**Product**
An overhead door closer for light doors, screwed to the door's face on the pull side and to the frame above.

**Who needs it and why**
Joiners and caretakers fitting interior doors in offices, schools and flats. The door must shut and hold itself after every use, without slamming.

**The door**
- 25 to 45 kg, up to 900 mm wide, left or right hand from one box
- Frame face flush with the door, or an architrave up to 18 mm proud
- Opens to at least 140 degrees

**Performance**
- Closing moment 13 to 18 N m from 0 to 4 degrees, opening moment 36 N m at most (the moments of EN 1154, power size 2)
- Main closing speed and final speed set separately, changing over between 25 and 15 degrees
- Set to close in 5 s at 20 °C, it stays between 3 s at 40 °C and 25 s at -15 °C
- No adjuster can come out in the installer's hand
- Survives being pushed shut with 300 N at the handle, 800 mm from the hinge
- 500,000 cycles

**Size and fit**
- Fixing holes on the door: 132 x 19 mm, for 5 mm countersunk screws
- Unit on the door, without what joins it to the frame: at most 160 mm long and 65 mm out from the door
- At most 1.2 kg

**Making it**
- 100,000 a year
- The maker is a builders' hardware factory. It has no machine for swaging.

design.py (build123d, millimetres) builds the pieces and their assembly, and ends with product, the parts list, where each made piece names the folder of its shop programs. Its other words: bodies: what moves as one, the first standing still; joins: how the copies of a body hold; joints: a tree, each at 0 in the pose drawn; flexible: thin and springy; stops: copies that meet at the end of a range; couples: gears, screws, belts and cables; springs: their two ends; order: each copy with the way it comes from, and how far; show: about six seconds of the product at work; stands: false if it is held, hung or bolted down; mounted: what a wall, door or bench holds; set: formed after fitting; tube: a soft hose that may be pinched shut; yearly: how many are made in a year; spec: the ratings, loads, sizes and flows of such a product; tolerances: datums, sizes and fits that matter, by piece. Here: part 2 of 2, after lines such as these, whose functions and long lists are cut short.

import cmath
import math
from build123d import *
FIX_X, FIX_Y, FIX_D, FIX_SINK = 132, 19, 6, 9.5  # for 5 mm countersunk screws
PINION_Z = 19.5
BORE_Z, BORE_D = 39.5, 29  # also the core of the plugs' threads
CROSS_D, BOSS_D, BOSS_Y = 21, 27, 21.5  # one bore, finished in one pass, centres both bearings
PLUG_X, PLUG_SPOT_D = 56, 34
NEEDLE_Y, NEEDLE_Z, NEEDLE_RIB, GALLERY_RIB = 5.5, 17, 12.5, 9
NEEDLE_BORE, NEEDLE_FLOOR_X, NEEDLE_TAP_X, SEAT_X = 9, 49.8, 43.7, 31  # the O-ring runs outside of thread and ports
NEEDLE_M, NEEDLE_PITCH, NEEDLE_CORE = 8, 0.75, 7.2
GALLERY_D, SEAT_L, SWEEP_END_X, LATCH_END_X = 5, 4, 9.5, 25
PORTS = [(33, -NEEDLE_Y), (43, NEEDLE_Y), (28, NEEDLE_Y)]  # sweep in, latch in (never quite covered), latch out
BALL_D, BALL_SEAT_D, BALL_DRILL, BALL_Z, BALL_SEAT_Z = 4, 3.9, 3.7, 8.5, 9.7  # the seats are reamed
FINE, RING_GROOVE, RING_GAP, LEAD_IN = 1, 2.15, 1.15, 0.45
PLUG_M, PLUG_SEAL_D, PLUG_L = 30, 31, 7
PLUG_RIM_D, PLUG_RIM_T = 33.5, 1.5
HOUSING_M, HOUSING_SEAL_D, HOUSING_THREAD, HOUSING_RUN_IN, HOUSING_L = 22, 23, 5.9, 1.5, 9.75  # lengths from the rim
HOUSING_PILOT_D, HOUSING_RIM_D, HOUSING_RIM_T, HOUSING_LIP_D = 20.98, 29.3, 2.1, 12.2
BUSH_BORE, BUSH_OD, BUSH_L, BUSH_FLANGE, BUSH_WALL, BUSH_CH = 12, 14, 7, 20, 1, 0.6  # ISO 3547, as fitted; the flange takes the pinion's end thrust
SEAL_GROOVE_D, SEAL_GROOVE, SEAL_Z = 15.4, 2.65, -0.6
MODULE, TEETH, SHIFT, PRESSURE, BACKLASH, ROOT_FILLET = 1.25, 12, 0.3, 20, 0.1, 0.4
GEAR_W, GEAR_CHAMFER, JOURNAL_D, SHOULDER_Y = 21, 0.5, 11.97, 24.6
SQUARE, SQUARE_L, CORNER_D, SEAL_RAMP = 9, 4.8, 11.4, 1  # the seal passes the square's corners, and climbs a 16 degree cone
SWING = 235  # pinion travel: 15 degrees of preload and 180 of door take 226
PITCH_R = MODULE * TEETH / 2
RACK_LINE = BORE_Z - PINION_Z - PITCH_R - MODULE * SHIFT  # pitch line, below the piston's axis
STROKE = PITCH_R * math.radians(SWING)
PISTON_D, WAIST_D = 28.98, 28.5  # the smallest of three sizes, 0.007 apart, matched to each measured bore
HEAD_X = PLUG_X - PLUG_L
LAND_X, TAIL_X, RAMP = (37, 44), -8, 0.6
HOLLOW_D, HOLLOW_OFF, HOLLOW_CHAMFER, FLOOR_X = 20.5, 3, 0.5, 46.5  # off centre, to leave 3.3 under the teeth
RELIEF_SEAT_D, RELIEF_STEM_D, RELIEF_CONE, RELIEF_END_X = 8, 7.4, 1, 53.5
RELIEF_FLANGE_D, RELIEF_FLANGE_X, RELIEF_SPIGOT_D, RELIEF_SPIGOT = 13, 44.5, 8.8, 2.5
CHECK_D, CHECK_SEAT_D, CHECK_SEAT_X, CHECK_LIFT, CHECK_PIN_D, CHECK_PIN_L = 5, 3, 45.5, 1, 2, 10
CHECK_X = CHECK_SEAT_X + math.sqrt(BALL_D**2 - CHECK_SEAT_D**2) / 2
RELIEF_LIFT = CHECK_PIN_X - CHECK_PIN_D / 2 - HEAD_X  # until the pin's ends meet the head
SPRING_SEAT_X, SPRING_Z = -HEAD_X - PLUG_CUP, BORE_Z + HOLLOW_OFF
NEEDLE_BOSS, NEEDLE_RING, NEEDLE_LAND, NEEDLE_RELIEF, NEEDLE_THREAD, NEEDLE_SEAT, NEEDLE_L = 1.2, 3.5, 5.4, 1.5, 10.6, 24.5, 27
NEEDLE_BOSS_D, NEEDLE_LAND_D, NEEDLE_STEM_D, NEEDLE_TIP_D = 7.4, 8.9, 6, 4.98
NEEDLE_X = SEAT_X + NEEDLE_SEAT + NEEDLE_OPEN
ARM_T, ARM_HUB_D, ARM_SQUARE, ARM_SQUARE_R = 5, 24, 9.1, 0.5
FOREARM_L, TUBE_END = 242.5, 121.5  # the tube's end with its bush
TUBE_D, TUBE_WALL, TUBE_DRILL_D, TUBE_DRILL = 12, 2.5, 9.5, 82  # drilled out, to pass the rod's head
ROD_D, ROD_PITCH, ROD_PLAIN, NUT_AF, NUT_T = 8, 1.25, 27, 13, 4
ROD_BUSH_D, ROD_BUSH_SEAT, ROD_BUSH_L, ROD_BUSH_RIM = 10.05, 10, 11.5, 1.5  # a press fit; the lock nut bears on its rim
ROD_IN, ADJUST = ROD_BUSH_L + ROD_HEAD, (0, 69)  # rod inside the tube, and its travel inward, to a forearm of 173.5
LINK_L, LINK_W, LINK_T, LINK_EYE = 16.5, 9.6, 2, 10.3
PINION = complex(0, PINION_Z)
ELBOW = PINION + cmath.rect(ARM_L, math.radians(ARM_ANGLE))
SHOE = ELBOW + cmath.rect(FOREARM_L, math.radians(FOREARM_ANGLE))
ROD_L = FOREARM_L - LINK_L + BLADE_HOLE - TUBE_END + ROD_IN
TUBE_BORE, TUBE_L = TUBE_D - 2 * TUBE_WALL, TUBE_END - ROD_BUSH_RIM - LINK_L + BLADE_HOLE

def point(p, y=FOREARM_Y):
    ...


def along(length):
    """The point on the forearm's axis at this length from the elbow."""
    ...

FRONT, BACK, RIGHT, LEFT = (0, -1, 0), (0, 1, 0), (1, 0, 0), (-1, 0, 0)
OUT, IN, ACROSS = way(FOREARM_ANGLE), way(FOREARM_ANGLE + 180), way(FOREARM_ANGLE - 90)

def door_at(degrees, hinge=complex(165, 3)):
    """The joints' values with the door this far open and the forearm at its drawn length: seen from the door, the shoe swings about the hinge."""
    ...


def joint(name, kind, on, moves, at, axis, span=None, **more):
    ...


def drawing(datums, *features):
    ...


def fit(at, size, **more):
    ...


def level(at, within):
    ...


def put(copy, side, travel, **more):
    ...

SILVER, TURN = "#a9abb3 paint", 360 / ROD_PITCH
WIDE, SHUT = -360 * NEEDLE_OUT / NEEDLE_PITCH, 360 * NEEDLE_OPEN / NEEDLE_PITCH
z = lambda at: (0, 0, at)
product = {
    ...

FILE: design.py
    "joints": [
        joint("pinion", "hinge", "frame", "arm", point(PINION, 0), FRONT, [0, SWING]),
        joint("piston", "slide", "frame", "piston", (0, 0, BORE_Z), LEFT, [0, STROKE]),
        joint("relief", "slide", "piston", "relief valve", (FLOOR_X, 0, SPRING_Z), LEFT, [0, RELIEF_LIFT]),
        joint("check", "slide", "relief valve", "check ball", (CHECK_X, 0, SPRING_Z), RIGHT, [0, CHECK_LIFT], holds_by="load"),
        *[joint(name, "screw", "frame", f"{name} needle", (NEEDLE_X, y, NEEDLE_Z), LEFT, [WIDE, SHUT], pitch=NEEDLE_PITCH,
                holds_by=[f"Needle O-ring-{k}", "Body-1"]) for k, name, y in ((1, "sweep", -NEEDLE_Y), (2, "latch", NEEDLE_Y))],
        # "load" on the linkage's four hinges: in use the shoe, screwed to the frame, closes the chain and holds them
        joint("elbow", "hinge", "arm", "elbow link", point(ELBOW), FRONT, holds_by="load"),
        joint("elbow swivel", "hinge", "elbow link", "tube", along(LINK_L), ACROSS, [-10, 14], holds_by="load"),
        joint("length", "screw", "tube", "rod", along(TUBE_END), IN, [TURN * a for a in ADJUST], pitch=ROD_PITCH,
              after={"lock": TURN * ADJUST[1]}, holds_by=["Lock nut-1", "Rod bush-1"]),
        joint("lock", "screw", "rod", "nut", along(TUBE_END), OUT, [0, TURN * (ROD_L - ROD_PLAIN - ROD_IN - NUT_T)], pitch=ROD_PITCH),  # to the end of the rod's thread
        joint("shoe swivel", "hinge", "rod", "shoe link", along(FOREARM_L - LINK_L), ACROSS, [-110, 110], holds_by="load"),
        joint("shoe", "hinge", "shoe link", "shoe", point(SHOE), FRONT, [-95, 34], holds_by="load"),
    ],
    "couples": [{"follows": "piston", "drive": "pinion", "ratio": STROKE / SWING, "between": ["Piston-1", "Pinion-1"]}],

    "stops": [{"joint": "length", "at": 0, "between": ["Rod-1", "Rod bush-1"]},
              {"joint": "pinion", "at": 0, "between": ["Piston-1", "End plug-1"]}, {"joint": "pinion", "at": SWING, "between": ["Piston-1", "End plug-2"]},
              *[{"joint": name, "at": at, "between": [f"Speed needle-{k}", "Body-1"]} for k, name in ((1, "sweep"), (2, "latch")) for at in (WIDE, SHUT)]],
    "springs": [{"copy": f"{name} spring-1", "from": ["frame", (SPRING_SEAT_X, 0, SPRING_Z)], "to": [body, (x, 0, SPRING_Z)]}
                for name, body, x in (("Outer", "piston", FLOOR_X), ("Inner", "relief valve", RELIEF_FLANGE_X))],
    "order": [
        {"put": ["Body-1"]},
        {"put": ["Gallery ball-1", "Gallery ball-2", "Gallery ball-3"], "from": z(-1), "travel": 15},
        {"group": "spring plug", "steps": [{"put": ["End plug-2"]}, put("Plug O-ring-2", RIGHT, 10)]},
        put("@spring plug", LEFT, 25),  # before the springs, so that it never turns under their load
        {"group": "piston", "steps": [{"put": ["Piston-1"]}, put("Relief valve-1", LEFT, 80), put("Check ball-1", RIGHT, 15), put("Ball pin-1", z(1), 25),
                                      put("Inner spring-1", LEFT, 75), put("Outer spring-1", LEFT, 110)]},
        put("@piston", RIGHT, 120),  # a ram, keyed by the valve's stem, holds it against the springs until the bearings are in
        put("Pinion-1", BACK, 60),  # from a square nest, which times it to the ram's depth
        *[step for k, side, inward in ((1, BACK, FRONT), (2, FRONT, BACK)) for step in (
            {"group": f"bearing {k}", "steps": [{"put": [f"Bearing housing-{k}"]}, put(f"Shaft O-ring-{k}", inward, 15), put(f"Bush-{k}", inward, 15), put(f"Housing O-ring-{k}", inward, 10)]},
            put(f"@bearing {k}", side, 25))],
        {"group": "head plug", "steps": [{"put": ["End plug-1"]}, put("Plug O-ring-1", LEFT, 10)]},
        put("@head plug", RIGHT, 25),  # while a spanner on the pinion holds the piston back
        *[step for k in (1, 2) for step in (  # grade 32 oil of viscosity index 250 goes in through the needle bores, leaving 5% of air to take its swelling; it isn't drawn
            {"group": f"needle {k}", "steps": [{"put": [f"Speed needle-{k}"]}, put(f"Needle O-ring-{k}", LEFT, 25)]},
            put(f"@needle {k}", RIGHT, 45))],
        {"group": "linkage", "steps": [
            {"put": ["Rod-1"]}, put("Lock nut-1", IN, 35), put("Rod bush-1", IN, 35),
            put("Forearm tube-1", IN, 35),  # once the rod's end is peened over
            put("Elbow link-1", IN, 20), put("Tube rivet-1", ACROSS, 20), put("Swivel link-1", OUT, 20), put("Cross rivet-1", ACROSS, 20),
            put("Shoe sleeve-1", BACK, 15), put("Shoe-1", z(-1), 25), put("Shoe rivet-1", BACK, 25),
            put("Elbow spacer-1", FRONT, 15), put("Main arm-1", FRONT, 15), put("Elbow washer-1", FRONT, 10), put("Elbow pin-1", BACK, 30)]},  # the pin is greased
        put("@linkage", BACK, 20),
        put("Arm washer-1", BACK, 15),
        put("Arm screw-1", BACK, 20),
        put("Cap-1", FRONT, 20),
    ],
    "show": [{"move": door_at(degrees), "seconds": seconds, "steady": True} for degrees, seconds in
             ((15, 0.35), (30, 0.3), (60, 0.55), (90, 0.7), (60, 1.1), (30, 1.1), (15, 0.6), (0, 1.3))],
    "stands": False,
    "mounted": ["Body-1"],  # on the door; the shoe is fixed too, to the frame, which moves as seen from the door
    "tolerances": {
        "Body": drawing([(FIX_X / 2, 0, 0), (0, 0, BORE_Z + BORE_D / 2)],
                        fit((0, 0, BORE_Z + BORE_D / 2), "H7", position=0.1, ra=0.4), fit((0, 0, PINION_Z - CROSS_D / 2), "H7", position=0.1),
                        *[fit((s * (PLUG_X - 1.5), 0, BORE_Z + PLUG_SEAL_D / 2), "H8", ra=1.6) for s in (1, -1)],
                        *[fit((0, s * (BOSS_Y - 1.5), PINION_Z - HOUSING_SEAL_D / 2), "H8", position=0.1, ra=1.6) for s in (1, -1)],
                        *[level((0, s * BOSS_Y, PINION_Z - BOSS_D / 2 + 0.7), 0.05) for s in (1, -1)],
                        *[fit((NEEDLE_X - NEEDLE_RING, s * (NEEDLE_Y + NEEDLE_BORE / 2), NEEDLE_Z), "H8", ra=1.6) for s in (1, -1)],
                        *[fit((SEAT_X - 1, s * (NEEDLE_Y + GALLERY_D / 2), NEEDLE_Z), "H7") for s in (1, -1)],
                        *[fit((x + BALL_SEAT_D / 2, y, BALL_Z), "H7") for x, y in PORTS]),
        "End plug": drawing([(PLUG_RIM_D / 2 - 1, 0, 0)], fit((PLUG_SEAL_D / 2 - RING_GAP, 0, -1), "h9", ra=1.6)),
        "Bearing housing": drawing([(HOUSING_SEAL_D / 2, 0, 0), (HOUSING_PILOT_D / 2, 0, 1 - HOUSING_L)],
                                   fit((HOUSING_PILOT_D / 2, 0, 1 - HOUSING_L), "h7"), fit((BUSH_OD / 2, 0, BUSH_L / 2 - HOUSING_L), "H7", position=0.02),
                                   fit((HOUSING_SEAL_D / 2 - RING_GAP, 0, -1), "h9", ra=1.6), fit((SEAL_GROOVE_D / 2, 0, SEAL_Z), "H9", ra=1.6),
                                   level((BUSH_FLANGE / 2 - 1, 0, -HOUSING_L), 0.05), level((BUSH_FLANGE / 2, 0, HOUSING_RIM_T), 0.1)),
        "Piston": drawing([(0, PISTON_D / 2, sum(LAND_X) / 2)], *[fit((0, PISTON_D / 2, x), "h5", ra=0.4) for x in (sum(LAND_X) / 2, TAIL_X - 4)],
                          fit((RELIEF_SEAT_D / 2, HOLLOW_OFF, FLOOR_X + 1), "H10"), level((0, -RACK_LINE - MODULE, TAIL_X - 4), 0.05)),  # the rack is cut to depth from this flat
        "Pinion": drawing([(JOURNAL_D / 2, 0, BOSS_Y - 5)], *[fit((JOURNAL_D / 2, 0, s * (BOSS_Y - 5)), "js7", ra=0.4) for s in (1, -1)],
                          *[level((PITCH_R, 0, s * GEAR_W / 2), 0.05) for s in (1, -1)], *[level((SQUARE / 2 + 0.5, 0, s * SHOULDER_Y), 0.1) for s in (1, -1)],
                          *[level((SQUARE / 2, 0, s * (SHOULDER_Y + 2)), 0.02) for s in (1, -1)]),
        "Speed needle": drawing([(NEEDLE_TIP_D / 2, 0, 1 - NEEDLE_L)], fit((NEEDLE_TIP_D / 2, 0, 1 - NEEDLE_L), "h7"),
                                fit((NEEDLE_BORE / 2 - RING_GAP, 0, -NEEDLE_RING), "h9", ra=1.6), fit((NEEDLE_LAND_D / 2, 0, 0.4 - NEEDLE_LAND), "h9")),
        "Main arm": drawing([(ARM_HUB_D / 2 - 3, 0, 0)], level((ARM_SQUARE / 2, 0, ARM_T / 2), 0.02)),
        "Forearm tube": drawing([(TUBE_D / 2, 0, TUBE_L / 2)], fit((ROD_BUSH_SEAT / 2, 0, TUBE_L - 2), "H7")),
        "Rod bush": drawing([(ROD_BUSH_D / 2, 0, -2)], fit((ROD_BUSH_D / 2, 0, -2), "h7")),
    },

    "spec": {
        "grams": 950,
        "work": [{"drive": "pinion", "by": "arm", "out": "piston", "travel": 30}],
        "loads": [{"joint": "pinion", "newton_metres": 24}, {"in": "Body-1", "bar": 60}],  # the door forced shut against the relief valve
        "flows": [{"of": "oil", "bar": 60, "in": (HEAD_X + 2, RELIEF_FLANGE_D / 2, BORE_Z), "out": (-40, 0, SPRING_Z),
                   "open": {"pinion": at, "sweep": SHUT, "latch": SHUT, valve: wide}, "shut": {"pinion": at, "sweep": SHUT, "latch": SHUT}}
                  for valve, wide, at in (("sweep", WIDE, 120), ("latch", WIDE, 30), ("relief", RELIEF_LIFT, 120))],
    },
}
